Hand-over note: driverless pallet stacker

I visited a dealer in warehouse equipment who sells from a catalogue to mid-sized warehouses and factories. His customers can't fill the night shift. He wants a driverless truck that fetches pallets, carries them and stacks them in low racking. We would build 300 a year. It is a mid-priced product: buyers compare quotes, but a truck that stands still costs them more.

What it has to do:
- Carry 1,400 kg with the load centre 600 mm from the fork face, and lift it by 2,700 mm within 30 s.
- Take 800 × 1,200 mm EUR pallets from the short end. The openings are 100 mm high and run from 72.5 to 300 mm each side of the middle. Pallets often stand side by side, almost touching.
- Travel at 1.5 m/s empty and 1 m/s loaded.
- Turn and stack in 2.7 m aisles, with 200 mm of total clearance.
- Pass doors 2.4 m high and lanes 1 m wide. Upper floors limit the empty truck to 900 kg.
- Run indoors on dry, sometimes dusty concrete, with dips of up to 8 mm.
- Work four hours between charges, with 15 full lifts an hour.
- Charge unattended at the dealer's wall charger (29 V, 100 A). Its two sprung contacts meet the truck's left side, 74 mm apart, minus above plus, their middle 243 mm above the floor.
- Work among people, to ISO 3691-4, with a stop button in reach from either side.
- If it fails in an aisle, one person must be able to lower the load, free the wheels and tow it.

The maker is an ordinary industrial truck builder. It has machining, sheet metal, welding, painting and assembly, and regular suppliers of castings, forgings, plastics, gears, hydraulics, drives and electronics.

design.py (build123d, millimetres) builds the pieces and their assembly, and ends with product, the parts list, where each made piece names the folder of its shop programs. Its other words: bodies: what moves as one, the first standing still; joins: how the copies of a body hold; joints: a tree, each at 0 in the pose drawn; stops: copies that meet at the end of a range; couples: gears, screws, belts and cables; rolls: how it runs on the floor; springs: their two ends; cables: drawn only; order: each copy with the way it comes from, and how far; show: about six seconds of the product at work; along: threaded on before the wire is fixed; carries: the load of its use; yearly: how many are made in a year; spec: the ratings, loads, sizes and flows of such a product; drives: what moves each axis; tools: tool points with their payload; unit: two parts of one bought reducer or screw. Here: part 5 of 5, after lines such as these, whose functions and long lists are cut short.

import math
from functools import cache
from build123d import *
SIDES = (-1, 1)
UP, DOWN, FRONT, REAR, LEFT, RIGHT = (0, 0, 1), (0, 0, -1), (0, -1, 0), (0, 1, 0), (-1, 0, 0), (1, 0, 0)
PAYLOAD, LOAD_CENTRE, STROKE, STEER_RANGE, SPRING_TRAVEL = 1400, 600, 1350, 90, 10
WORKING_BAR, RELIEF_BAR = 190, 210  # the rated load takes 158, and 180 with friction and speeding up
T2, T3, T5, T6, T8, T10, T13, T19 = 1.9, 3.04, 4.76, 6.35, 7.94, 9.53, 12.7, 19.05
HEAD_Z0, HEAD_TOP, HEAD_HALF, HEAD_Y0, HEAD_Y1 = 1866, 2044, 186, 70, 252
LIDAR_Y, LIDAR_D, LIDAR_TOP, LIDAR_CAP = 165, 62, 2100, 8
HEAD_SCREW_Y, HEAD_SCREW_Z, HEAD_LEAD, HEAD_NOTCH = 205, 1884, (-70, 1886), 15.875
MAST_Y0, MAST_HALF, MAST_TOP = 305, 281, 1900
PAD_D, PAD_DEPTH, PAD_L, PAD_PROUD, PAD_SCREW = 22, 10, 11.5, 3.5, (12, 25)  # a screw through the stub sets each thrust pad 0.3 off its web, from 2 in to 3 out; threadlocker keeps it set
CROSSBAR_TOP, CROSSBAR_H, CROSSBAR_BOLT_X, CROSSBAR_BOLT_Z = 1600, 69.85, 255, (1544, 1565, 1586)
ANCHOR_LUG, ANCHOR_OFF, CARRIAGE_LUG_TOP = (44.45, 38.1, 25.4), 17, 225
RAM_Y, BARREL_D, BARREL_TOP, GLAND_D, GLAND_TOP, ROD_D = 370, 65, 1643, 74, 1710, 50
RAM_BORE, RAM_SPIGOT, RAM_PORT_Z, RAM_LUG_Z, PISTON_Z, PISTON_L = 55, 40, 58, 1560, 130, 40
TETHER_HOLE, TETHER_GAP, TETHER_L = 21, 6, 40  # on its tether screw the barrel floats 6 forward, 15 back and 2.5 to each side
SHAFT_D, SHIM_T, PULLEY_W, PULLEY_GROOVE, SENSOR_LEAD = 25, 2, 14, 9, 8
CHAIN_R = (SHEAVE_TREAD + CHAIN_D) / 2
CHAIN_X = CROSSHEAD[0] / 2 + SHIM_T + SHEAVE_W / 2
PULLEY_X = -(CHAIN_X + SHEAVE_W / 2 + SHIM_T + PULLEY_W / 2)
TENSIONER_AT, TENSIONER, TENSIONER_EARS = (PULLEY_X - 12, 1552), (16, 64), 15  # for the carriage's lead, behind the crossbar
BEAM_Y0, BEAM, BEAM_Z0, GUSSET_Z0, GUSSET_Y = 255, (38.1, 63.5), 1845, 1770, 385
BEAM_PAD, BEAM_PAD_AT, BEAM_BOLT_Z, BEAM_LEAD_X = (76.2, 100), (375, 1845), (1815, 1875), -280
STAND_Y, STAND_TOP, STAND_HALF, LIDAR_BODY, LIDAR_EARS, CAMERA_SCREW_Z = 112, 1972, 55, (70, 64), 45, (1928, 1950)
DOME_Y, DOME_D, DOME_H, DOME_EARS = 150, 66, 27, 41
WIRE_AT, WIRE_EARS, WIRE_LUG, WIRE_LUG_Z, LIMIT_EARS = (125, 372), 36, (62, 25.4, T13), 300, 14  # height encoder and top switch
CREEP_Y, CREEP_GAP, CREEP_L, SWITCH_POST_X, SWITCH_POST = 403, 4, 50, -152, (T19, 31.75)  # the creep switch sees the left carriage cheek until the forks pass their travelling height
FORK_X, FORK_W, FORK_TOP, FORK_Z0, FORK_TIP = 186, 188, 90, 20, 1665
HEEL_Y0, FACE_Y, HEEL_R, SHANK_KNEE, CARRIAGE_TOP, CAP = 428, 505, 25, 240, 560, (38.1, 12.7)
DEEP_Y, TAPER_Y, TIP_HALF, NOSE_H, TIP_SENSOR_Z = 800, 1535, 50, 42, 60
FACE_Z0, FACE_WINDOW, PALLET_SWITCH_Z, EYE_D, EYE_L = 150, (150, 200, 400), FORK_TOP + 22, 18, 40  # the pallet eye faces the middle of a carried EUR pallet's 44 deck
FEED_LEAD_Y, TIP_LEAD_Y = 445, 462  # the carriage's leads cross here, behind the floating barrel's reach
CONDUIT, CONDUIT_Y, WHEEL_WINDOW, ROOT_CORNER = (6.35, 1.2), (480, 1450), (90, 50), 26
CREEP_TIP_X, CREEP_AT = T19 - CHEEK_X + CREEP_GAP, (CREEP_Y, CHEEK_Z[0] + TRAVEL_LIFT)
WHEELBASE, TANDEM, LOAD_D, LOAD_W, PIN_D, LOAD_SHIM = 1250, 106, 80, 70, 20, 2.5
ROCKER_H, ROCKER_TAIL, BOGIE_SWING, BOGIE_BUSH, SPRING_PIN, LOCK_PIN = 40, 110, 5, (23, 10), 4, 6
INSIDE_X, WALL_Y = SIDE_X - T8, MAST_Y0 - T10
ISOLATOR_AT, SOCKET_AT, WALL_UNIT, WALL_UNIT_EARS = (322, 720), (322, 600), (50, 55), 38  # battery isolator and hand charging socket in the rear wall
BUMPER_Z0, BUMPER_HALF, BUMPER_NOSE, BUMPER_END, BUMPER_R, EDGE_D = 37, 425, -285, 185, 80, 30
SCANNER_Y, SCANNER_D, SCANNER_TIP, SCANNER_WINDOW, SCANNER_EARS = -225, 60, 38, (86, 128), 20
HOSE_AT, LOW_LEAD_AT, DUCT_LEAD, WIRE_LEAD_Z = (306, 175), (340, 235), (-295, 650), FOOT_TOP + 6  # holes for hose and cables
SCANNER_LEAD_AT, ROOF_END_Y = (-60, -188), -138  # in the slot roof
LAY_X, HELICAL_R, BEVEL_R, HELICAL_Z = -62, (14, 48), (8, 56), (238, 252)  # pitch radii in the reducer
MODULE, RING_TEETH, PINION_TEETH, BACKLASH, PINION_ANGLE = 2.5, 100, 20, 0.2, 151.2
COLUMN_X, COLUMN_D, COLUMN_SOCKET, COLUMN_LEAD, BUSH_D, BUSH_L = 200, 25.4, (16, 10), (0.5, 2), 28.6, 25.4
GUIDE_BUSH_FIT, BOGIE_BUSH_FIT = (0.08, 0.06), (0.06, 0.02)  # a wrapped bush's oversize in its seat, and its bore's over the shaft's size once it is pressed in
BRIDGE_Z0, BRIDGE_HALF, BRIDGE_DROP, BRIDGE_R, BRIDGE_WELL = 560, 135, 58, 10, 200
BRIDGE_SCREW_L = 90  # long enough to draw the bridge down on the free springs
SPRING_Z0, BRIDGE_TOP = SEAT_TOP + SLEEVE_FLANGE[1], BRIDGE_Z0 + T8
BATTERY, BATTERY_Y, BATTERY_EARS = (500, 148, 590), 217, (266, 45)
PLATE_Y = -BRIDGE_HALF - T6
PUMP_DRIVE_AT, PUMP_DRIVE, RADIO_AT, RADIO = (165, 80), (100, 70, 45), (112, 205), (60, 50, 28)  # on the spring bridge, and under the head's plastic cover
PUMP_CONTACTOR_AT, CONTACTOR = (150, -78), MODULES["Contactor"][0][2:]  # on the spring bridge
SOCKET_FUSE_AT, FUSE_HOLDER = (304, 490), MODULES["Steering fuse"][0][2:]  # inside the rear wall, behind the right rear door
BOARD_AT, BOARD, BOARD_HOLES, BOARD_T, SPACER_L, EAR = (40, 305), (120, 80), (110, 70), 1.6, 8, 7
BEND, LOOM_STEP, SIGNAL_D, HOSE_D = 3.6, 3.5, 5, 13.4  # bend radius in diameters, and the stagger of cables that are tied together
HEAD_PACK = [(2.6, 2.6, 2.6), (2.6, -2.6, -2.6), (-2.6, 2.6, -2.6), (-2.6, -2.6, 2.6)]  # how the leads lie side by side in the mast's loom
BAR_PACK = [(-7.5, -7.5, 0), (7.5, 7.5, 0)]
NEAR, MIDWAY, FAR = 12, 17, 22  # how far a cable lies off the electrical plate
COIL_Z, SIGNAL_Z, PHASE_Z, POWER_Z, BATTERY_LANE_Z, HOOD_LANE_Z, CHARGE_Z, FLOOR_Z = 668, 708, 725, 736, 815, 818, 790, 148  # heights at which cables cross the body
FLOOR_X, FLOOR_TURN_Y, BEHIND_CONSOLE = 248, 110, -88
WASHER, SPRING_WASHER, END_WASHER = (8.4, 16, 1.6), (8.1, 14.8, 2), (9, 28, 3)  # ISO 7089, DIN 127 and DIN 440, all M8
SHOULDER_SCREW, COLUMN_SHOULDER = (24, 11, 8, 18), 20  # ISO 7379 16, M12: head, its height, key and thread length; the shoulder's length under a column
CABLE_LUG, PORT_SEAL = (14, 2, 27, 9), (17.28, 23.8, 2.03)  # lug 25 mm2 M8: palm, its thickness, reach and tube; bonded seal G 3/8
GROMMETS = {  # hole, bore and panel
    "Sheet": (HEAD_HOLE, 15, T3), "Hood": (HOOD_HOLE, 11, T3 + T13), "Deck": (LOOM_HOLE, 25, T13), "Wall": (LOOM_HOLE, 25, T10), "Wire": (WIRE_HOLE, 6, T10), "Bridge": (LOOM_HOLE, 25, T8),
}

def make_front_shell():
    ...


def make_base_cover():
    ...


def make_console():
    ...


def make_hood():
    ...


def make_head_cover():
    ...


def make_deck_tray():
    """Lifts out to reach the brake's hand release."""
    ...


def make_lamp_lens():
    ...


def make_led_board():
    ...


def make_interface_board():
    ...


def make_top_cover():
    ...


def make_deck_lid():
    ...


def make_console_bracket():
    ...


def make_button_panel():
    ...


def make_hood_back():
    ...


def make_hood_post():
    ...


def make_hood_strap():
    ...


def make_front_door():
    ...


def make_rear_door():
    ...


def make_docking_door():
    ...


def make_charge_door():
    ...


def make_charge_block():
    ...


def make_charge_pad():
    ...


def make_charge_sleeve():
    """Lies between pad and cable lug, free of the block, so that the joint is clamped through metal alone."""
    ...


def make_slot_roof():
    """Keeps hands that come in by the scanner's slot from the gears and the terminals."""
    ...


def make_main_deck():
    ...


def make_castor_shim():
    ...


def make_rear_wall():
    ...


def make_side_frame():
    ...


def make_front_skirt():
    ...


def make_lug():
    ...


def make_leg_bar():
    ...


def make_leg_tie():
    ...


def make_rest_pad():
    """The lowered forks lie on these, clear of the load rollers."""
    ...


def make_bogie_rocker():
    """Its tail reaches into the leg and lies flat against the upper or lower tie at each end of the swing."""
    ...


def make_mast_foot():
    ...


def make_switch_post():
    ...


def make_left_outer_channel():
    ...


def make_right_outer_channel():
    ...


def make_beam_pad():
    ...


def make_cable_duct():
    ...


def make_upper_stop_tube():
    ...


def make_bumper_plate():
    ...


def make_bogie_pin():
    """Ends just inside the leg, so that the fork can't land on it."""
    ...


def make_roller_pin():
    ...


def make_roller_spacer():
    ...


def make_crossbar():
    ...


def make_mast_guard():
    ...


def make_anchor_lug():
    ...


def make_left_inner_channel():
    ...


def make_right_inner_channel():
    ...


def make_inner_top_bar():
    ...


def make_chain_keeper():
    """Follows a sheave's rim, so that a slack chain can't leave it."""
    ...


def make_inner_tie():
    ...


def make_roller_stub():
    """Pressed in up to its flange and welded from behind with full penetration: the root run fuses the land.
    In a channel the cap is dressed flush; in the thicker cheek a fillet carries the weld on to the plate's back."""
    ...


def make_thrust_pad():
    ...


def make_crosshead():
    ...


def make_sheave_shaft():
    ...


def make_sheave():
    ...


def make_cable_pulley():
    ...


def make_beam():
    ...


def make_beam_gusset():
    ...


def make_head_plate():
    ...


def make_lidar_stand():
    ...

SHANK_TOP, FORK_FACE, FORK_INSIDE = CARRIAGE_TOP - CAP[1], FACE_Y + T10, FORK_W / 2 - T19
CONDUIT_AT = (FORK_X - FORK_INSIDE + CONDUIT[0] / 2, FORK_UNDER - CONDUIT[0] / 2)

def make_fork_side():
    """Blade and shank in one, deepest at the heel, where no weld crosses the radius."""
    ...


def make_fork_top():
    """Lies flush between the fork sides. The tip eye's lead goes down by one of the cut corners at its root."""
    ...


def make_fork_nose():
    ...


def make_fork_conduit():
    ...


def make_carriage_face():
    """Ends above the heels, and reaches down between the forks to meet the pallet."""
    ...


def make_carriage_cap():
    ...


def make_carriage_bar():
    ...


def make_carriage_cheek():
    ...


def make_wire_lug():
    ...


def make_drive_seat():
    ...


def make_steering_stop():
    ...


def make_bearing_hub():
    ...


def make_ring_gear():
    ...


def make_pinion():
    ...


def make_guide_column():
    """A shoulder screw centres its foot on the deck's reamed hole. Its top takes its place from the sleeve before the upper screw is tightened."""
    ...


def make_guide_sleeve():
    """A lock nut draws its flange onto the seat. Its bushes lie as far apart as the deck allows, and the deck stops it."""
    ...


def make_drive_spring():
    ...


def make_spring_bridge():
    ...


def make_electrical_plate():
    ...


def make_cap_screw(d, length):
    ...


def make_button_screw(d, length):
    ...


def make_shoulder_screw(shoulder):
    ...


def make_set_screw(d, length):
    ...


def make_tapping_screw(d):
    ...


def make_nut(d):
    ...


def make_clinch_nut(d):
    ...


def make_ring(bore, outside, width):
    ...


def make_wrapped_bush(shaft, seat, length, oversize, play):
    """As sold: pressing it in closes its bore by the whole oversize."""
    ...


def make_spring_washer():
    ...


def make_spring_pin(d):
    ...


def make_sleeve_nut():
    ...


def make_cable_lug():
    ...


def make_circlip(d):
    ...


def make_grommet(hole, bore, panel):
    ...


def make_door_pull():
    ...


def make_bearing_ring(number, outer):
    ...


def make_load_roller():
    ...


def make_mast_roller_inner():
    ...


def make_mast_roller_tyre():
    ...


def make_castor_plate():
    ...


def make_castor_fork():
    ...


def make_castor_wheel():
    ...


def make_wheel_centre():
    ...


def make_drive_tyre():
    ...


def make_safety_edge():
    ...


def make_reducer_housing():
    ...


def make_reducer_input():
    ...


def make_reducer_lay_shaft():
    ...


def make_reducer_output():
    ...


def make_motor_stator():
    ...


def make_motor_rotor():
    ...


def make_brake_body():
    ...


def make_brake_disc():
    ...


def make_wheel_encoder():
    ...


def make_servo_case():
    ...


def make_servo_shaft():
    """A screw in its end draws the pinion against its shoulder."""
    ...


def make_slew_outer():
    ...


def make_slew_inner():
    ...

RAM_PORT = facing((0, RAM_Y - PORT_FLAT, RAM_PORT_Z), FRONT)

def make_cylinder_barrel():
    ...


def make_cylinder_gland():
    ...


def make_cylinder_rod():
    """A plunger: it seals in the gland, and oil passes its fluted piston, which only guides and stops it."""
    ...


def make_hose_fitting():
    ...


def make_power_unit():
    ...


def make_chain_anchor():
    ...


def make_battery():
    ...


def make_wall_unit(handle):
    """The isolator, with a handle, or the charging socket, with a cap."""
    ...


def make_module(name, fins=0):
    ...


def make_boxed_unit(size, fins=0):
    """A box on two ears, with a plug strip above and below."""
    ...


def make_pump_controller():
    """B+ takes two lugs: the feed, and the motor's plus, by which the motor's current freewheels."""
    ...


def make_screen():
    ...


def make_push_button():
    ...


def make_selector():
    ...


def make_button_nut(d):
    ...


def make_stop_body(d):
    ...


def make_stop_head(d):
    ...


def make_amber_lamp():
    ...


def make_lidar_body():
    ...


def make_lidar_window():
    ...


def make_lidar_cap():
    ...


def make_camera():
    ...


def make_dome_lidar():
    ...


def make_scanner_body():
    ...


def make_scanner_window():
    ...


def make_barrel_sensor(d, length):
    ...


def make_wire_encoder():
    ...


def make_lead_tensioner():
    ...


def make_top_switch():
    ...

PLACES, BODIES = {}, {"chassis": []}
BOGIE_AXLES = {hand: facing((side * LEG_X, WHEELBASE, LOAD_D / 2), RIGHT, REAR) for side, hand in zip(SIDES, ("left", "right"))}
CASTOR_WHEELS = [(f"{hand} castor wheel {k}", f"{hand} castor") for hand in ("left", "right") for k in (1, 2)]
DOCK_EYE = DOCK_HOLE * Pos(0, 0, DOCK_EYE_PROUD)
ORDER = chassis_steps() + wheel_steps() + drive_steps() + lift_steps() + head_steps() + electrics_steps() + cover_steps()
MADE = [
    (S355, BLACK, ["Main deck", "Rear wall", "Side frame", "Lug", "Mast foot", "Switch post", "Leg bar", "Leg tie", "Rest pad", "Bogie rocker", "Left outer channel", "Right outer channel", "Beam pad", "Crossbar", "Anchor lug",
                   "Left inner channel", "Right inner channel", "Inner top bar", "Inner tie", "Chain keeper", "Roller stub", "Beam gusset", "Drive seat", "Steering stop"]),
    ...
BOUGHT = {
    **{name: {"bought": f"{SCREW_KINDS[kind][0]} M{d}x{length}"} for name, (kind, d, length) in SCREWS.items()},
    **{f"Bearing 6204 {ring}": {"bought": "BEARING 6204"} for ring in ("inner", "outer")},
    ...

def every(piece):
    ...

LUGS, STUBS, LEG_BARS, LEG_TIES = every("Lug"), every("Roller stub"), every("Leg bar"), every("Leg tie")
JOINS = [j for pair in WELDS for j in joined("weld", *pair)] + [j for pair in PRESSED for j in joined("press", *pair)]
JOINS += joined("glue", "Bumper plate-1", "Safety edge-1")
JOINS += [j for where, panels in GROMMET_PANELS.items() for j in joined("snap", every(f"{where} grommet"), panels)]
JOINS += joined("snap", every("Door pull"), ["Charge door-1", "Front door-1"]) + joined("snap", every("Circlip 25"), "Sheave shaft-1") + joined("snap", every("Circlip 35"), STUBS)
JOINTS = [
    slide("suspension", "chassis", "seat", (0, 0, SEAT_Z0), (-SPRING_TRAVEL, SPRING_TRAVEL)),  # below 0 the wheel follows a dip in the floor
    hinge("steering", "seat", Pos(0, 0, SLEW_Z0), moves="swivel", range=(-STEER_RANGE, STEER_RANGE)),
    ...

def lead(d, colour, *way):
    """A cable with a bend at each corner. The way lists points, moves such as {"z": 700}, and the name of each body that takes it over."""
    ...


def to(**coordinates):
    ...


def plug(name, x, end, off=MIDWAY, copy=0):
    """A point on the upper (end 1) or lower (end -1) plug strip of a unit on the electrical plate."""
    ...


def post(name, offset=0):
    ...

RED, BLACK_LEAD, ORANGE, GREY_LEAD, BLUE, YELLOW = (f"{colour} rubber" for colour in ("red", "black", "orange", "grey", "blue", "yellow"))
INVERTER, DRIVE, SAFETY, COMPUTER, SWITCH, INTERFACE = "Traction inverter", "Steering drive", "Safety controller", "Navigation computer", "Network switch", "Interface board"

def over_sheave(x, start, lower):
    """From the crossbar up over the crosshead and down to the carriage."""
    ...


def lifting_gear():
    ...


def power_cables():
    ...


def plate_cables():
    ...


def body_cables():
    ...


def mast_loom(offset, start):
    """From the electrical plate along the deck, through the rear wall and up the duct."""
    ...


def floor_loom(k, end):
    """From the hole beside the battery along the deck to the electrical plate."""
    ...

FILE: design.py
def sensor_cables():
    ends = [
        [to(y=225), to(z=STAND_TOP + 24), to(x=0), to(y=LIDAR_Y + LIDAR_BODY[0] / 2)],
        [to(y=DOME_Y), to(x=0), to(z=HEAD_Z0 - T3)],
        [to(y=RADIO_AT[1]), to(x=RADIO_AT[0] - RADIO[0] / 2)],
        [to(y=STAND_Y - 12), to(x=0), to(z=CAMERA_SCREW_Z[0] - 10)],
    ]
    cables = []
    for k, ((a, b, c), end) in enumerate(zip(HEAD_PACK, ends)):
        climb = [to(z=CROSSBAR_TOP + 70 + c), to(y=BEAM_Y0 + BEAM[0] / 2 + b), to(z=GUSSET_Z0 - 30), to(x=BEAM_LEAD_X + a, z=GUSSET_Z0 + 30), to(z=HEAD_LEAD[1] + c), to(x=HEAD_LEAD[0] + a, y=BEAM_Y0 + BEAM[0] - 10 + b)]
        cables.append(lead(SIGNAL_D, BLACK_LEAD, *mast_loom((a, b, c), plug(SWITCH, 15 * k - 145, -1, MIDWAY - b)), *climb, *end))
    bar_y, on_bar, under_bar, pallet = MAST_Y0 - T19 / 2, CROSSBAR_TOP + 3, CROSSBAR_TOP - CROSSBAR_H - 3, (0, FORK_FACE - EYE_L, PALLET_SWITCH_Z)
    cables.append(lead(SIGNAL_D, BLACK_LEAD, *mast_loom(BAR_PACK[0], plug(SAFETY, -56, -1, FAR + 2)), to(z=CROSSBAR_TOP + 30), to(y=bar_y), to(z=under_bar), to(x=-LIMIT_EARS - 7)))
    cables.append(lead(SIGNAL_D, BLACK_LEAD, *mast_loom(BAR_PACK[1], plug(SAFETY, -48, -1, NEAR)), to(z=CROSSBAR_TOP + 22), to(y=bar_y), to(x=40 - MAST_HALF, z=on_bar), to(x=TENSIONER_AT[0] - 70),
                       to(x=TENSIONER_AT[0] - 30, y=MAST_Y0 + ANCHOR_OFF), to(x=TENSIONER_AT[0] - TENSIONER[0] / 2)))
    down = lead(SENSOR_LEAD, BLACK_LEAD, "carriage", (PULLEY_X, RAM_Y + CHAIN_R, CARRIAGE_LUG_TOP), to(z=FACE_Z0), to(x=-CHAIN_X, y=FEED_LEAD_Y, z=pallet[2]), to(x=0), pallet)
    cables.append({**down, "through": over_sheave(PULLEY_X, (TENSIONER_AT[0], MAST_Y0 + ANCHOR_OFF, TENSIONER_AT[1] + TENSIONER[1]), CARRIAGE_LUG_TOP + 20) + down["through"][1:]})
    for side in SIDES:
        cables.append(lead(3, BLACK_LEAD, "carriage", (side * 4, pallet[1], pallet[2] + 4), to(y=TIP_LEAD_Y), to(x=side * (FORK_X - FORK_W / 2 - 4)), to(y=HEEL_Y0 - 18), to(x=side * CONDUIT_AT[0]),
                           to(y=HEEL_Y0 + 6), to(z=CONDUIT_AT[1]), to(y=CONDUIT_Y[1] + 20), (side * FORK_X, TAPER_Y + 30, TIP_SENSOR_Z), to(y=FORK_TIP - 4 - EYE_L)))
    under_deck = lambda k: [to(y=LOW_LEAD_AT[1] + k * LOOM_STEP), to(x=LOW_LEAD_AT[0] + k * LOOM_STEP)]
    return cables + [
        lead(SIGNAL_D, YELLOW, (WIRE_AT[0], WIRE_AT[1] - 27, WIRE_LEAD_Z), to(y=WALL_Y - 12), to(y=WALL_Y - 28, z=WIRE_LEAD_Z - 20), *under_deck(1), *floor_loom(1, plug(SAFETY, -30, -1, NEAR))),
        lead(SIGNAL_D, YELLOW, (-WIRE_AT[0], CREEP_Y + 2 - EYE_D / 2, CREEP_AT[1]), to(y=WIRE_AT[1]), to(z=WIRE_LEAD_Z), to(y=WALL_Y - 12), to(y=WALL_Y - 28, z=WIRE_LEAD_Z - 27),
             to(y=LOW_LEAD_AT[1] - 3), to(x=LOW_LEAD_AT[0] - 9), *floor_loom(-3, plug(SAFETY, -38, -1, NEAR))),
        lead(4, YELLOW, (SOCKET_AT[0] + 2, MAST_Y0 - WALL_UNIT[1], SOCKET_AT[1] - 8), to(y=BATTERY_Y), *floor_loom(-5, plug(SAFETY, -30, -1, FAR))),
        lead(4, GREY_LEAD, (DOCK_EYE * Pos(0, 0, -EYE_L)).position, to(x=-310), to(z=FLOOR_Z + 24), to(y=FLOOR_TURN_Y), to(x=-FLOOR_X), to(y=PLATE_Y - NEAR + 3), to(x=-62), plug(SAFETY, -62, -1, NEAR)),
        lead(SIGNAL_D, YELLOW, (BUMPER_HALF + 7, BUMPER_END, BUMPER_Z0 + 3), *under_deck(-1), *floor_loom(-1, plug(SAFETY, -22, -1, FAR))),
        lead(SIGNAL_D, BLUE, post("can"), to(z=780), to(y=282), to(x=LOW_LEAD_AT[0] + 22), *floor_loom(3, plug(COMPUTER, 223, -1, MIDWAY + 1))),
        lead(SIGNAL_D, YELLOW, (-SCANNER_D / 2 - 1, SCANNER_Y, 70), to(x=SCANNER_LEAD_AT[0]), to(y=SCANNER_LEAD_AT[1]), to(z=180), (-39, PLATE_Y - FAR, 240), plug(SAFETY, -39, -1, FAR)),
    ]


CABLES = lifting_gear() + power_cables() + plate_cables() + body_cables() + sensor_cables()


def copies(piece, shape):
    return [place * shape for place in PLACES[piece]]


if __name__ == "__main__":
    assembly = Compound(children=[
        *copies("Main deck", make_main_deck()),  # Main deck
        *copies("Front skirt", make_front_skirt()),  # Front skirt
        *copies("Rear wall", make_rear_wall()),  # Rear wall
        *copies("Lug", make_lug()),  # Lug
        *copies("Side frame", make_side_frame()),  # Side frame
        *copies("Mast foot", make_mast_foot()),  # Mast foot
        *copies("Leg bar", make_leg_bar()),  # Leg bar
        *copies("Leg tie", make_leg_tie()),  # Leg tie
        *copies("Rest pad", make_rest_pad()),  # Rest pad
        *copies("Left outer channel", make_left_outer_channel()),  # Left outer channel
        *copies("Beam pad", make_beam_pad()),  # Beam pad
        *copies("Right outer channel", make_right_outer_channel()),  # Right outer channel
        *copies("Cable duct", make_cable_duct()),  # Cable duct
        *copies("Slot roof", make_slot_roof()),  # Slot roof
        *copies("Sheet grommet", make_grommet(*GROMMETS["Sheet"])),  # Sheet grommet
        *copies("Wire grommet", make_grommet(*GROMMETS["Wire"])),  # Wire grommet
        *copies("Deck grommet", make_grommet(*GROMMETS["Deck"])),  # Deck grommet
        *copies("Wall grommet", make_grommet(*GROMMETS["Wall"])),  # Wall grommet
        *copies("Bogie rocker", make_bogie_rocker()),  # Bogie rocker
        *copies("Bogie bush", make_wrapped_bush(PIN_D, *BOGIE_BUSH, *BOGIE_BUSH_FIT)),  # Bogie bush
        *copies("Load roller", make_load_roller()),  # Load roller

        *copies("Bearing 6204 inner", make_bearing_ring(6204, False)),  # Bearing 6204 inner
        *copies("Bearing 6204 outer", make_bearing_ring(6204, True)),  # Bearing 6204 outer
        *copies("Roller spacer", make_roller_spacer()),  # Roller spacer
        *copies("Roller shim", make_ring(PIN_D, 28, LOAD_SHIM)),  # Roller shim
        *copies("Roller pin", make_roller_pin()),  # Roller pin
        *copies("Spring pin", make_spring_pin(SPRING_PIN)),  # Spring pin
        *copies("Bogie pin", make_bogie_pin()),  # Bogie pin
        *copies("Lock pin", make_spring_pin(LOCK_PIN)),  # Lock pin
        *copies("Castor shim", make_castor_shim()),  # Castor shim
        *copies("Castor plate", make_castor_plate()),  # Castor plate
        *copies("Castor fork", make_castor_fork()),  # Castor fork
        *copies("Castor wheel", make_castor_wheel()),  # Castor wheel
        *copies("Cap screw M8x16", make_cap_screw(8, 16)),  # Cap screw M8x16
        *copies("Bumper plate", make_bumper_plate()),  # Bumper plate
        *copies("Safety edge", make_safety_edge()),  # Safety edge
        *copies("Scanner body", make_scanner_body()),  # Scanner body
        *copies("Scanner window", make_scanner_window()),  # Scanner window
        *copies("Cap screw M6x16", make_cap_screw(6, 16)),  # Cap screw M6x16
        *copies("Button screw M10x25", make_button_screw(10, 25)),  # Button screw M10x25
        *copies("Drive seat", make_drive_seat()),  # Drive seat
        *copies("Steering stop", make_steering_stop()),  # Steering stop
        *copies("Guide sleeve", make_guide_sleeve()),  # Guide sleeve
        *copies("Sleeve nut", make_sleeve_nut()),  # Sleeve nut
        *copies("Guide bush", make_wrapped_bush(COLUMN_D, BUSH_D, BUSH_L, *GUIDE_BUSH_FIT)),  # Guide bush
        *copies("Steering servo", make_servo_case()),  # Steering servo
        *copies("Steering servo shaft", make_servo_shaft()),  # Steering servo shaft
        *copies("Cap screw M6x25", make_cap_screw(6, 25)),  # Cap screw M6x25
        *copies("Steering pinion", make_pinion()),  # Steering pinion
        *copies("End washer", make_ring(*END_WASHER)),  # End washer
        *copies("Steering home switch", make_barrel_sensor(12, 55)),  # Steering home switch
        *copies("Lock nut 12", make_nut(12)),  # Lock nut 12
        *copies("Reducer housing", make_reducer_housing()),  # Reducer housing
        *copies("Reducer input", make_reducer_input()),  # Reducer input
        *copies("Reducer lay shaft", make_reducer_lay_shaft()),  # Reducer lay shaft
        *copies("Reducer output", make_reducer_output()),  # Reducer output
        *copies("Wheel centre", make_wheel_centre()),  # Wheel centre
        *copies("Drive tyre", make_drive_tyre()),  # Drive tyre
        *copies("Cap screw M12x30", make_cap_screw(12, 30)),  # Cap screw M12x30
        *copies("Ring gear", make_ring_gear()),  # Ring gear
        *copies("Cap screw M10x20", make_cap_screw(10, 20)),  # Cap screw M10x20
        *copies("Steering bearing outer", make_slew_outer()),  # Steering bearing outer
        *copies("Steering bearing inner", make_slew_inner()),  # Steering bearing inner
        *copies("Cap screw M8x50", make_cap_screw(8, 50)),  # Cap screw M8x50
        *copies("Bearing hub", make_bearing_hub()),  # Bearing hub
        *copies("Cap screw M8x45", make_cap_screw(8, 45)),  # Cap screw M8x45
        *copies("Traction motor stator", make_motor_stator()),  # Traction motor stator
        *copies("Traction motor rotor", make_motor_rotor()),  # Traction motor rotor
        *copies("Cap screw M8x30", make_cap_screw(8, 30)),  # Cap screw M8x30
        *copies("Brake body", make_brake_body()),  # Brake body
        *copies("Brake disc", make_brake_disc()),  # Brake disc
        *copies("Cap screw M5x50", make_cap_screw(5, 50)),  # Cap screw M5x50
        *copies("Wheel encoder", make_wheel_encoder()),  # Wheel encoder
        *copies("Cap screw M3x8", make_cap_screw(3, 8)),  # Cap screw M3x8
        *copies("Guide column", make_guide_column()),  # Guide column
        *copies("Shoulder screw", make_shoulder_screw(COLUMN_SHOULDER)),  # Shoulder screw
        *copies("Tether screw", make_shoulder_screw(TETHER_L)),  # Tether screw
        *copies("Drive spring", make_drive_spring()),  # Drive spring
        *copies("Spring bridge", make_spring_bridge()),  # Spring bridge
        *copies("Upper stop tube", make_upper_stop_tube()),  # Upper stop tube
        *copies("Bridge screw", make_cap_screw(10, BRIDGE_SCREW_L)),  # Bridge screw
        *copies("Cap screw M12x45", make_cap_screw(12, 45)),  # Cap screw M12x45
        *copies("Cap screw M10x30", make_cap_screw(10, 30)),  # Cap screw M10x30
        *copies("Bridge grommet", make_grommet(*GROMMETS["Bridge"])),  # Bridge grommet
        *copies("Pump controller", make_pump_controller()),  # Pump controller
        *copies("Pump contactor", make_boxed_unit(CONTACTOR)),  # Pump contactor
        *copies("Power unit", make_power_unit()),  # Power unit
        *copies("Port seal", make_ring(*PORT_SEAL)),  # Port seal
        *copies("Hose fitting", make_hose_fitting()),  # Hose fitting
        *copies("Cap screw M8x20", make_cap_screw(8, 20)),  # Cap screw M8x20
        *copies("Inner top bar", make_inner_top_bar()),  # Inner top bar
        *copies("Left inner channel", make_left_inner_channel()),  # Left inner channel
        *copies("Right inner channel", make_right_inner_channel()),  # Right inner channel
        *copies("Inner tie", make_inner_tie()),  # Inner tie
        *copies("Roller stub", make_roller_stub()),  # Roller stub
        *copies("Chain keeper", make_chain_keeper()),  # Chain keeper
        *copies("Set screw M12x25", make_set_screw(*PAD_SCREW)),  # Set screw M12x25
        *copies("Thrust pad", make_thrust_pad()),  # Thrust pad
        *copies("Mast roller inner", make_mast_roller_inner()),  # Mast roller inner
        *copies("Mast roller tyre", make_mast_roller_tyre()),  # Mast roller tyre
        *copies("Circlip 35", make_circlip(35)),  # Circlip 35
        *copies("Crosshead", make_crosshead()),  # Crosshead
        *copies("Sheave shaft", make_sheave_shaft()),  # Sheave shaft
        *copies("Set screw M8x12", make_set_screw(8, 12)),  # Set screw M8x12
        *copies("Sheave", make_sheave()),  # Sheave
        *copies("Bearing 6305 inner", make_bearing_ring(6305, False)),  # Bearing 6305 inner
        *copies("Bearing 6305 outer", make_bearing_ring(6305, True)),  # Bearing 6305 outer
        *copies("Sheave shim", make_ring(SHAFT_D, 33, SHIM_T)),  # Sheave shim
        *copies("Cable pulley", make_cable_pulley()),  # Cable pulley
        *copies("Circlip 25", make_circlip(25)),  # Circlip 25
        *copies("Cylinder barrel", make_cylinder_barrel()),  # Cylinder barrel
        *copies("Cylinder gland", make_cylinder_gland()),  # Cylinder gland
        *copies("Cylinder rod", make_cylinder_rod()),  # Cylinder rod
        *copies("Set screw M12x30", make_set_screw(12, 30)),  # Set screw M12x30
        *copies("Rod screw nut", make_nut(12)),  # Rod screw nut
        *copies("Carriage face", make_carriage_face()),  # Carriage face
        *copies("Fork top", make_fork_top()),  # Fork top
        *copies("Fork side", make_fork_side()),  # Fork side
        *copies("Fork nose", make_fork_nose()),  # Fork nose
        *copies("Fork conduit", make_fork_conduit()),  # Fork conduit
        *copies("Carriage cheek", make_carriage_cheek()),  # Carriage cheek
        *copies("Carriage cap", make_carriage_cap()),  # Carriage cap
        *copies("Carriage bar", make_carriage_bar()),  # Carriage bar
        *copies("Wire lug", make_wire_lug()),  # Wire lug
        *copies("Cap screw M6x12", make_cap_screw(6, 12)),  # Cap screw M6x12
        *copies("Anchor lug", make_anchor_lug()),  # Anchor lug
        *copies("Chain anchor", make_chain_anchor()),  # Chain anchor
        *copies("Anchor nut", make_nut(16)),  # Anchor nut
        *copies("Photo eye", make_barrel_sensor(EYE_D, EYE_L)),  # Photo eye
        *copies("Lock nut 18", make_nut(18)),  # Lock nut 18
        *copies("Height encoder", make_wire_encoder()),  # Height encoder
        *copies("Cap screw M5x12", make_cap_screw(5, 12)),  # Cap screw M5x12
        *copies("Switch post", make_switch_post()),  # Switch post
        *copies("Creep switch", make_barrel_sensor(EYE_D, CREEP_L)),  # Creep switch
        *copies("Set screw M10x40", make_set_screw(10, 40)),  # Set screw M10x40
        *copies("Foot screw nut", make_nut(10)),  # Foot screw nut
        *copies("Crossbar", make_crossbar()),  # Crossbar
        *copies("Top switch", make_top_switch()),  # Top switch
        *copies("Cap screw M4x30", make_cap_screw(4, 30)),  # Cap screw M4x30
        *copies("Lead tensioner", make_lead_tensioner()),  # Lead tensioner
        *copies("Beam", make_beam()),  # Beam
        *copies("Beam gusset", make_beam_gusset()),  # Beam gusset
        *copies("Head plate", make_head_plate()),  # Head plate
        *copies("Lidar stand", make_lidar_stand()),  # Lidar stand
        *copies("Clinch nut 5", make_clinch_nut(5)),  # Clinch nut 5
        *copies("Clinch nut 4", make_clinch_nut(4)),  # Clinch nut 4
        *copies("Camera", make_camera()),  # Camera
        *copies("Cap screw M4x12", make_cap_screw(4, 12)),  # Cap screw M4x12
        *copies("Radio", make_boxed_unit(RADIO)),  # Radio
        *copies("Lidar body", make_lidar_body()),  # Lidar body
        *copies("Lidar window", make_lidar_window()),  # Lidar window
        *copies("Lidar cap", make_lidar_cap()),  # Lidar cap
        *copies("Cap screw M5x10", make_cap_screw(5, 10)),  # Cap screw M5x10
        *copies("Obstacle lidar", make_dome_lidar()),  # Obstacle lidar
        *copies("Cap screw M4x8", make_cap_screw(4, 8)),  # Cap screw M4x8
        *copies("Head cover", make_head_cover()),  # Head cover
        *copies("Button screw M5x10", make_button_screw(5, 10)),  # Button screw M5x10
        *copies("Cap screw M10x25", make_cap_screw(10, 25)),  # Cap screw M10x25
        *copies("Electrical plate", make_electrical_plate()),  # Electrical plate
        *copies("Traction inverter", make_module("Traction inverter", fins=12)),  # Traction inverter
        *copies("Contactor", make_module("Contactor")),  # Contactor
        *copies("Main fuse", make_module("Main fuse")),  # Main fuse
        *copies("Converter", make_module("Converter", fins=9)),  # Converter
        *copies("Steering fuse", make_module("Steering fuse")),  # Steering fuse
        *copies("Steering drive", make_module("Steering drive", fins=8)),  # Steering drive
        *copies("Safety controller", make_module("Safety controller")),  # Safety controller
        *copies("Navigation computer", make_module("Navigation computer", fins=16)),  # Navigation computer
        *copies("Network switch", make_module("Network switch")),  # Network switch
        *copies("Sounder", make_module("Sounder")),  # Sounder
        *copies("Cap screw M4x10", make_cap_screw(4, 10)),  # Cap screw M4x10
        *copies("Board spacer", make_ring(3.2, 6, SPACER_L)),  # Board spacer
        *copies("Interface board", make_interface_board()),  # Interface board
        *copies("Cap screw M3x16", make_cap_screw(3, 16)),  # Cap screw M3x16
        *copies("Battery", make_battery()),  # Battery
        *copies("Battery isolator", make_wall_unit(handle=True)),  # Battery isolator
        *copies("Charging socket", make_wall_unit(handle=False)),  # Charging socket
        *copies("Socket fuse", make_boxed_unit(FUSE_HOLDER)),  # Socket fuse
        *copies("Button screw M8x16", make_button_screw(8, 16)),  # Button screw M8x16
        *copies("Button screw M10x20", make_button_screw(10, 20)),  # Button screw M10x20
        *copies("Top cover", make_top_cover()),  # Top cover
        *copies("Console bracket", make_console_bracket()),  # Console bracket
        *copies("Hood strap", make_hood_strap()),  # Hood strap
        *copies("Stop button 16 body", make_stop_body(16)),  # Stop button 16 body
        *copies("Stop button 16 head", make_stop_head(16)),  # Stop button 16 head
        *copies("Button nut 16", make_button_nut(16)),  # Button nut 16
        *copies("Hood back", make_hood_back()),  # Hood back
        *copies("Hood post", make_hood_post()),  # Hood post
        *copies("Hood grommet", make_grommet(*GROMMETS["Hood"])),  # Hood grommet
        *copies("Deck lid", make_deck_lid()),  # Deck lid
        *copies("Deck tray", make_deck_tray()),  # Deck tray
        *copies("Screen", make_screen()),  # Screen
        *copies("Hood", make_hood()),  # Hood
        *copies("Amber lamp", make_amber_lamp()),  # Amber lamp
        *copies("Tapping screw 2.9", make_tapping_screw(2.9)),  # Tapping screw 2.9
        *copies("Button screw M5x8", make_button_screw(5, 8)),  # Button screw M5x8
        *copies("Mast guard", make_mast_guard()),  # Mast guard
        *copies("Console", make_console()),  # Console
        *copies("Button panel", make_button_panel()),  # Button panel
        *copies("Green button", make_push_button()),  # Green button
        *copies("Button nut 22", make_button_nut(22)),  # Button nut 22
        *copies("Yellow button", make_push_button()),  # Yellow button
        *copies("Grey button", make_push_button()),  # Grey button
        *copies("White button", make_push_button()),  # White button
        *copies("Buzzer", make_push_button()),  # Buzzer
        *copies("Selector switch", make_selector()),  # Selector switch
        *copies("Key switch", make_selector()),  # Key switch
        *copies("Stop button 22 body", make_stop_body(22)),  # Stop button 22 body
        *copies("Stop button 22 head", make_stop_head(22)),  # Stop button 22 head
        *copies("Button screw M5x12", make_button_screw(5, 12)),  # Button screw M5x12
        *copies("Panel screw", make_button_screw(5, 12)),  # Panel screw
        *copies("Base cover", make_base_cover()),  # Base cover
        *copies("Front shell", make_front_shell()),  # Front shell
        *copies("Lamp lens", make_lamp_lens()),  # Lamp lens
        *copies("LED board", make_led_board()),  # LED board
        *copies("Tapping screw 2.2", make_tapping_screw(2.2)),  # Tapping screw 2.2
        *copies("Charge block", make_charge_block()),  # Charge block
        *copies("Charge pad", make_charge_pad()),  # Charge pad
        *copies("Terminal washer", make_ring(*WASHER)),  # Terminal washer
        *copies("Cap screw M8x25", make_cap_screw(8, 25)),  # Cap screw M8x25
        *copies("Charge door", make_charge_door()),  # Charge door
        *copies("Charge sleeve", make_charge_sleeve()),  # Charge sleeve
        *copies("Cable lug", make_cable_lug()),  # Cable lug
        *copies("Spring washer", make_spring_washer()),  # Spring washer
        *copies("Front door", make_front_door()),  # Front door
        *copies("Rear door", make_rear_door()),  # Rear door
        *copies("Docking door", make_docking_door()),  # Docking door
        *copies("Door pull", make_door_pull()),  # Door pull
    ])

LIFT_RATED, LIFT_PEAK = (round(bar / 10 * math.pi * ROD_D**2 / 4, -2) for bar in (WORKING_BAR, RELIEF_BAR))

product = {
    "name": "Driverless pallet stacker",
    "yearly": 300,
    "pieces": {
        **{name: {"folder": name.lower().replace(" ", "_"), "material": material, "finish": finish} for material, finish, names in MADE for name in names},
        **BOUGHT,
    },
    "bodies": BODIES,
    "joins": JOINS,  # all screws in the drive unit and the mast, and all set screws, also get medium threadlocker
    "joints": JOINTS,
    "stops": [
        {"joint": "suspension", "at": -SPRING_TRAVEL, "between": ["Guide sleeve-1", "Main deck-1"]},
        {"joint": "suspension", "at": SPRING_TRAVEL, "between": ["Guide sleeve-1", "Upper stop tube-1"]},
        {"joint": "lift", "at": 0, "between": ["Cylinder rod-1", "Cylinder barrel-1"]},
        {"joint": "lift", "at": STROKE, "between": ["Cylinder rod-1", "Cylinder barrel-1"]},
        {"joint": "forks", "at": 0, "between": ["Fork top-1", "Rest pad-1"]},
        *[{"joint": f"{hand} bogie", "at": end * BOGIE_SWING, "between": [f"Bogie rocker-{2 * k + 1}", LEG_TIES[k + 1 + end]]} for k, hand in enumerate(BOGIE_AXLES) for end in SIDES],
    ],
    "couples": [
        {"follows": "pinion", "drive": "steering", "ratio": -RING_TEETH / PINION_TEETH, "between": ["Steering pinion-1", "Ring gear-1"]},
        {"follows": "lay shaft", "drive": "traction", "ratio": BEVEL_R[1] / BEVEL_R[0], "between": ["Reducer lay shaft-1", "Reducer output-1"], "unit": True},
        {"follows": "rotor", "drive": "lay shaft", "ratio": -HELICAL_R[1] / HELICAL_R[0], "between": ["Reducer input-1", "Reducer lay shaft-1"], "unit": True},
        {"follows": "forks", "drive": "lift", "ratio": 1, "cable": True},
    ],
    "springs": [{"copy": name, "from": ["seat", (side * COLUMN_X, 0, SPRING_Z0)], "to": ["chassis", (side * COLUMN_X, 0, BRIDGE_Z0)]} for side, name in zip(SIDES, every("Drive spring"))],
    "rolls": {
        "along": FRONT,
        "wheels": [["traction", "Drive tyre-1"], *[[f"load roller {k}", name] for k, name in enumerate(every("Load roller"), 1)],
                   *[[wheel, name] for (wheel, _), name in zip(CASTOR_WHEELS, every("Castor wheel"))]],
        "driven_by": "traction",
    },
    "drives": [
        {"joint": "traction", "by": ["Traction motor stator-1", "Traction motor rotor-1"], "rated": 103, "peak": 260, "speed": 750, "brake": True, "with": "steering"},
        {"joint": "steering", "by": ["Steering servo-1", "Steering servo shaft-1"], "rated": 200, "peak": 400, "speed": 90},
        {"joint": "lift", "by": ["Cylinder barrel-1", "Cylinder rod-1"], "rated": LIFT_RATED, "peak": LIFT_PEAK, "speed": 55, "brake": True},  # its brake is the check valve, which holds the load without power
    ],
    "tools": [{"on": "Fork top-1", "at": (0, FORK_FACE + LOAD_CENTRE, FORK_TOP), "payload_kg": PAYLOAD}],
    "carries": [{"on": every("Fork top"), "newtons": PAYLOAD * 9.81}],
    # Rails
    #   Battery rail, 25.6 V: battery with its 200 A fuse, lockable isolator, 175 A fuse, main contactor; 35 mm2 to the inverter (180 A peak), and through the pump contactor to the pump controller's B+ (155 A).
    #     The truck only creeps while it lifts, so the two peaks never add. Inverter and pump controller charge their capacitors from the control rail before their contactors close.
    #   Steering rail, 25.6 V, 20 A, 50 A for a second: from the inverter's switched terminals through a 40 A fuse to the steering drive, 2 x 6 mm2.
    #   Control rail, 24 V, 10 A: 15 A fuse and isolated converter, which the key switch turns on; feeds the computer and the safety controller, and through this the switch and the interface board.
    #   Charge rail, 29 V, 100 A: side pads, charge contactor, 125 A fuse, isolator, battery; 25 mm2. The pads are dead until the docking eye sees the charger and the safety controller closes that contactor.
    #   Hand charging, 29 V, 40 A: socket in the rear wall, 50 A fuse, load side of the isolator, battery; 2 x 10 mm2. It wakes a flat battery, and is dead with the isolator open.
    # Drives
    #   Traction motor: inverter, three 16 mm2 phases. Its encoder: one lead to the inverter, one to the safety controller. Its brake: safety controller output, closed without power, with a hand release under the deck tray.
    #   Steering servo: steering drive, one hybrid cable for phases and encoder. The encoder's second output and the home switch: a lead each to the safety controller.
    #   Pump motor: between the pump controller's B+ and M-, 2 x 35 mm2. The controller chops M- to B- and so sets the speed of lifting; between pulses the current freewheels from M- to B+.
    #   Lowering: the pump controller drives the proportional valve, which sets the speed; the safety controller feeds the blocking valve in series with it, and switches both its poles.
    #     The computer closes both loops on the height that the safety controller passes on. At each start it opens one valve at a time and sees that the forks stay up.
    #   The coils of the three contactors: safety controller outputs; their mirror contacts report back in the same leads.
    # Sensors and controls, on the safety controller
    #   Three stop buttons: drop the main and pump contactors, the blocking valve, both torque-off inputs and the brake.
    #   Safety edge, nose scanner and overspeed: the same, but the main contactor stays in.
    #   Wheel encoder and steering encoder: speed, direction and angle choose the scanner's field, which reaches 1.3 m ahead of the bumper at 1.5 m/s empty and at 1 m/s loaded. The home switch checks the angle at the ring gear each time it passes straight ahead.
    #   Speed limits: 1.5 m/s empty; 1 m/s when the pallet eye or the pressure sensor shows a load; 0.5 m/s beyond 15 degrees of steering; 0.3 m/s forks first, where the scanner can't see;
    #     0.3 m/s when the creep switch or the height encoder shows the forks over their travelling height. If these two disagree, the truck stops.
    #   The socket's pilot contact (open with a plug in, or with its lead broken) and the closed charge contactor: hold torque off and the brake on.
    #   Fork-tip eyes: stop travel forks first. Top switch: drops the pump contactor, so the forks can still be lowered.
    #   Pressure sensor: under 8 bar the forks have landed or hang up and the chains would go slack, so the blocking valve shuts; the height encoder, whose wire ends on the carriage, checks it.
    # Other sensors and controls
    #   Navigation lidar, obstacle lidar, camera and radio, 21 W together: network switch, power and data in one cable each. Screen and cell monitor: computer.
    #   Panel buttons, selectors, buzzer, blue and amber lamps, sounder: interface board. CAN runs computer, board, safety controller, pump controller, inverter, steering drive.
    "cables": CABLES,
    "order": ORDER,
    "show": [
        {"move": {"traction": -300}, "seconds": 1.2},
        {"move": {"lift": STROKE}, "seconds": 2},
        {"move": {"lift": 100}, "seconds": 1.4},
        {"move": {"traction": 0}, "seconds": 1.2},
        {"move": {"steering": STEER_RANGE}, "seconds": 0.7},
        {"move": {"steering": 0, "lift": 0}, "seconds": 0.7},
    ],
    "spec": {"size": [880, 1965, 2100], "grams": 740000, "volts": 24, "watts": 5200, "mates": [["Hood back-1", "VESA 100"]],
             "flows": [{"of": "hydraulic oil", "bar": RELIEF_BAR, "in": tuple((RAM_PORT * Pos(0, 0, 28)).position), "out": (0, RAM_Y, PISTON_Z - 2), "bore": 5}],  # from the hose to the piston
             "work": [{"drive": "lift", "by": "fluid", "out": "forks", "travel": STROKE, "newtons": PAYLOAD * 9.81, "rated": LIFT_RATED}]},
}
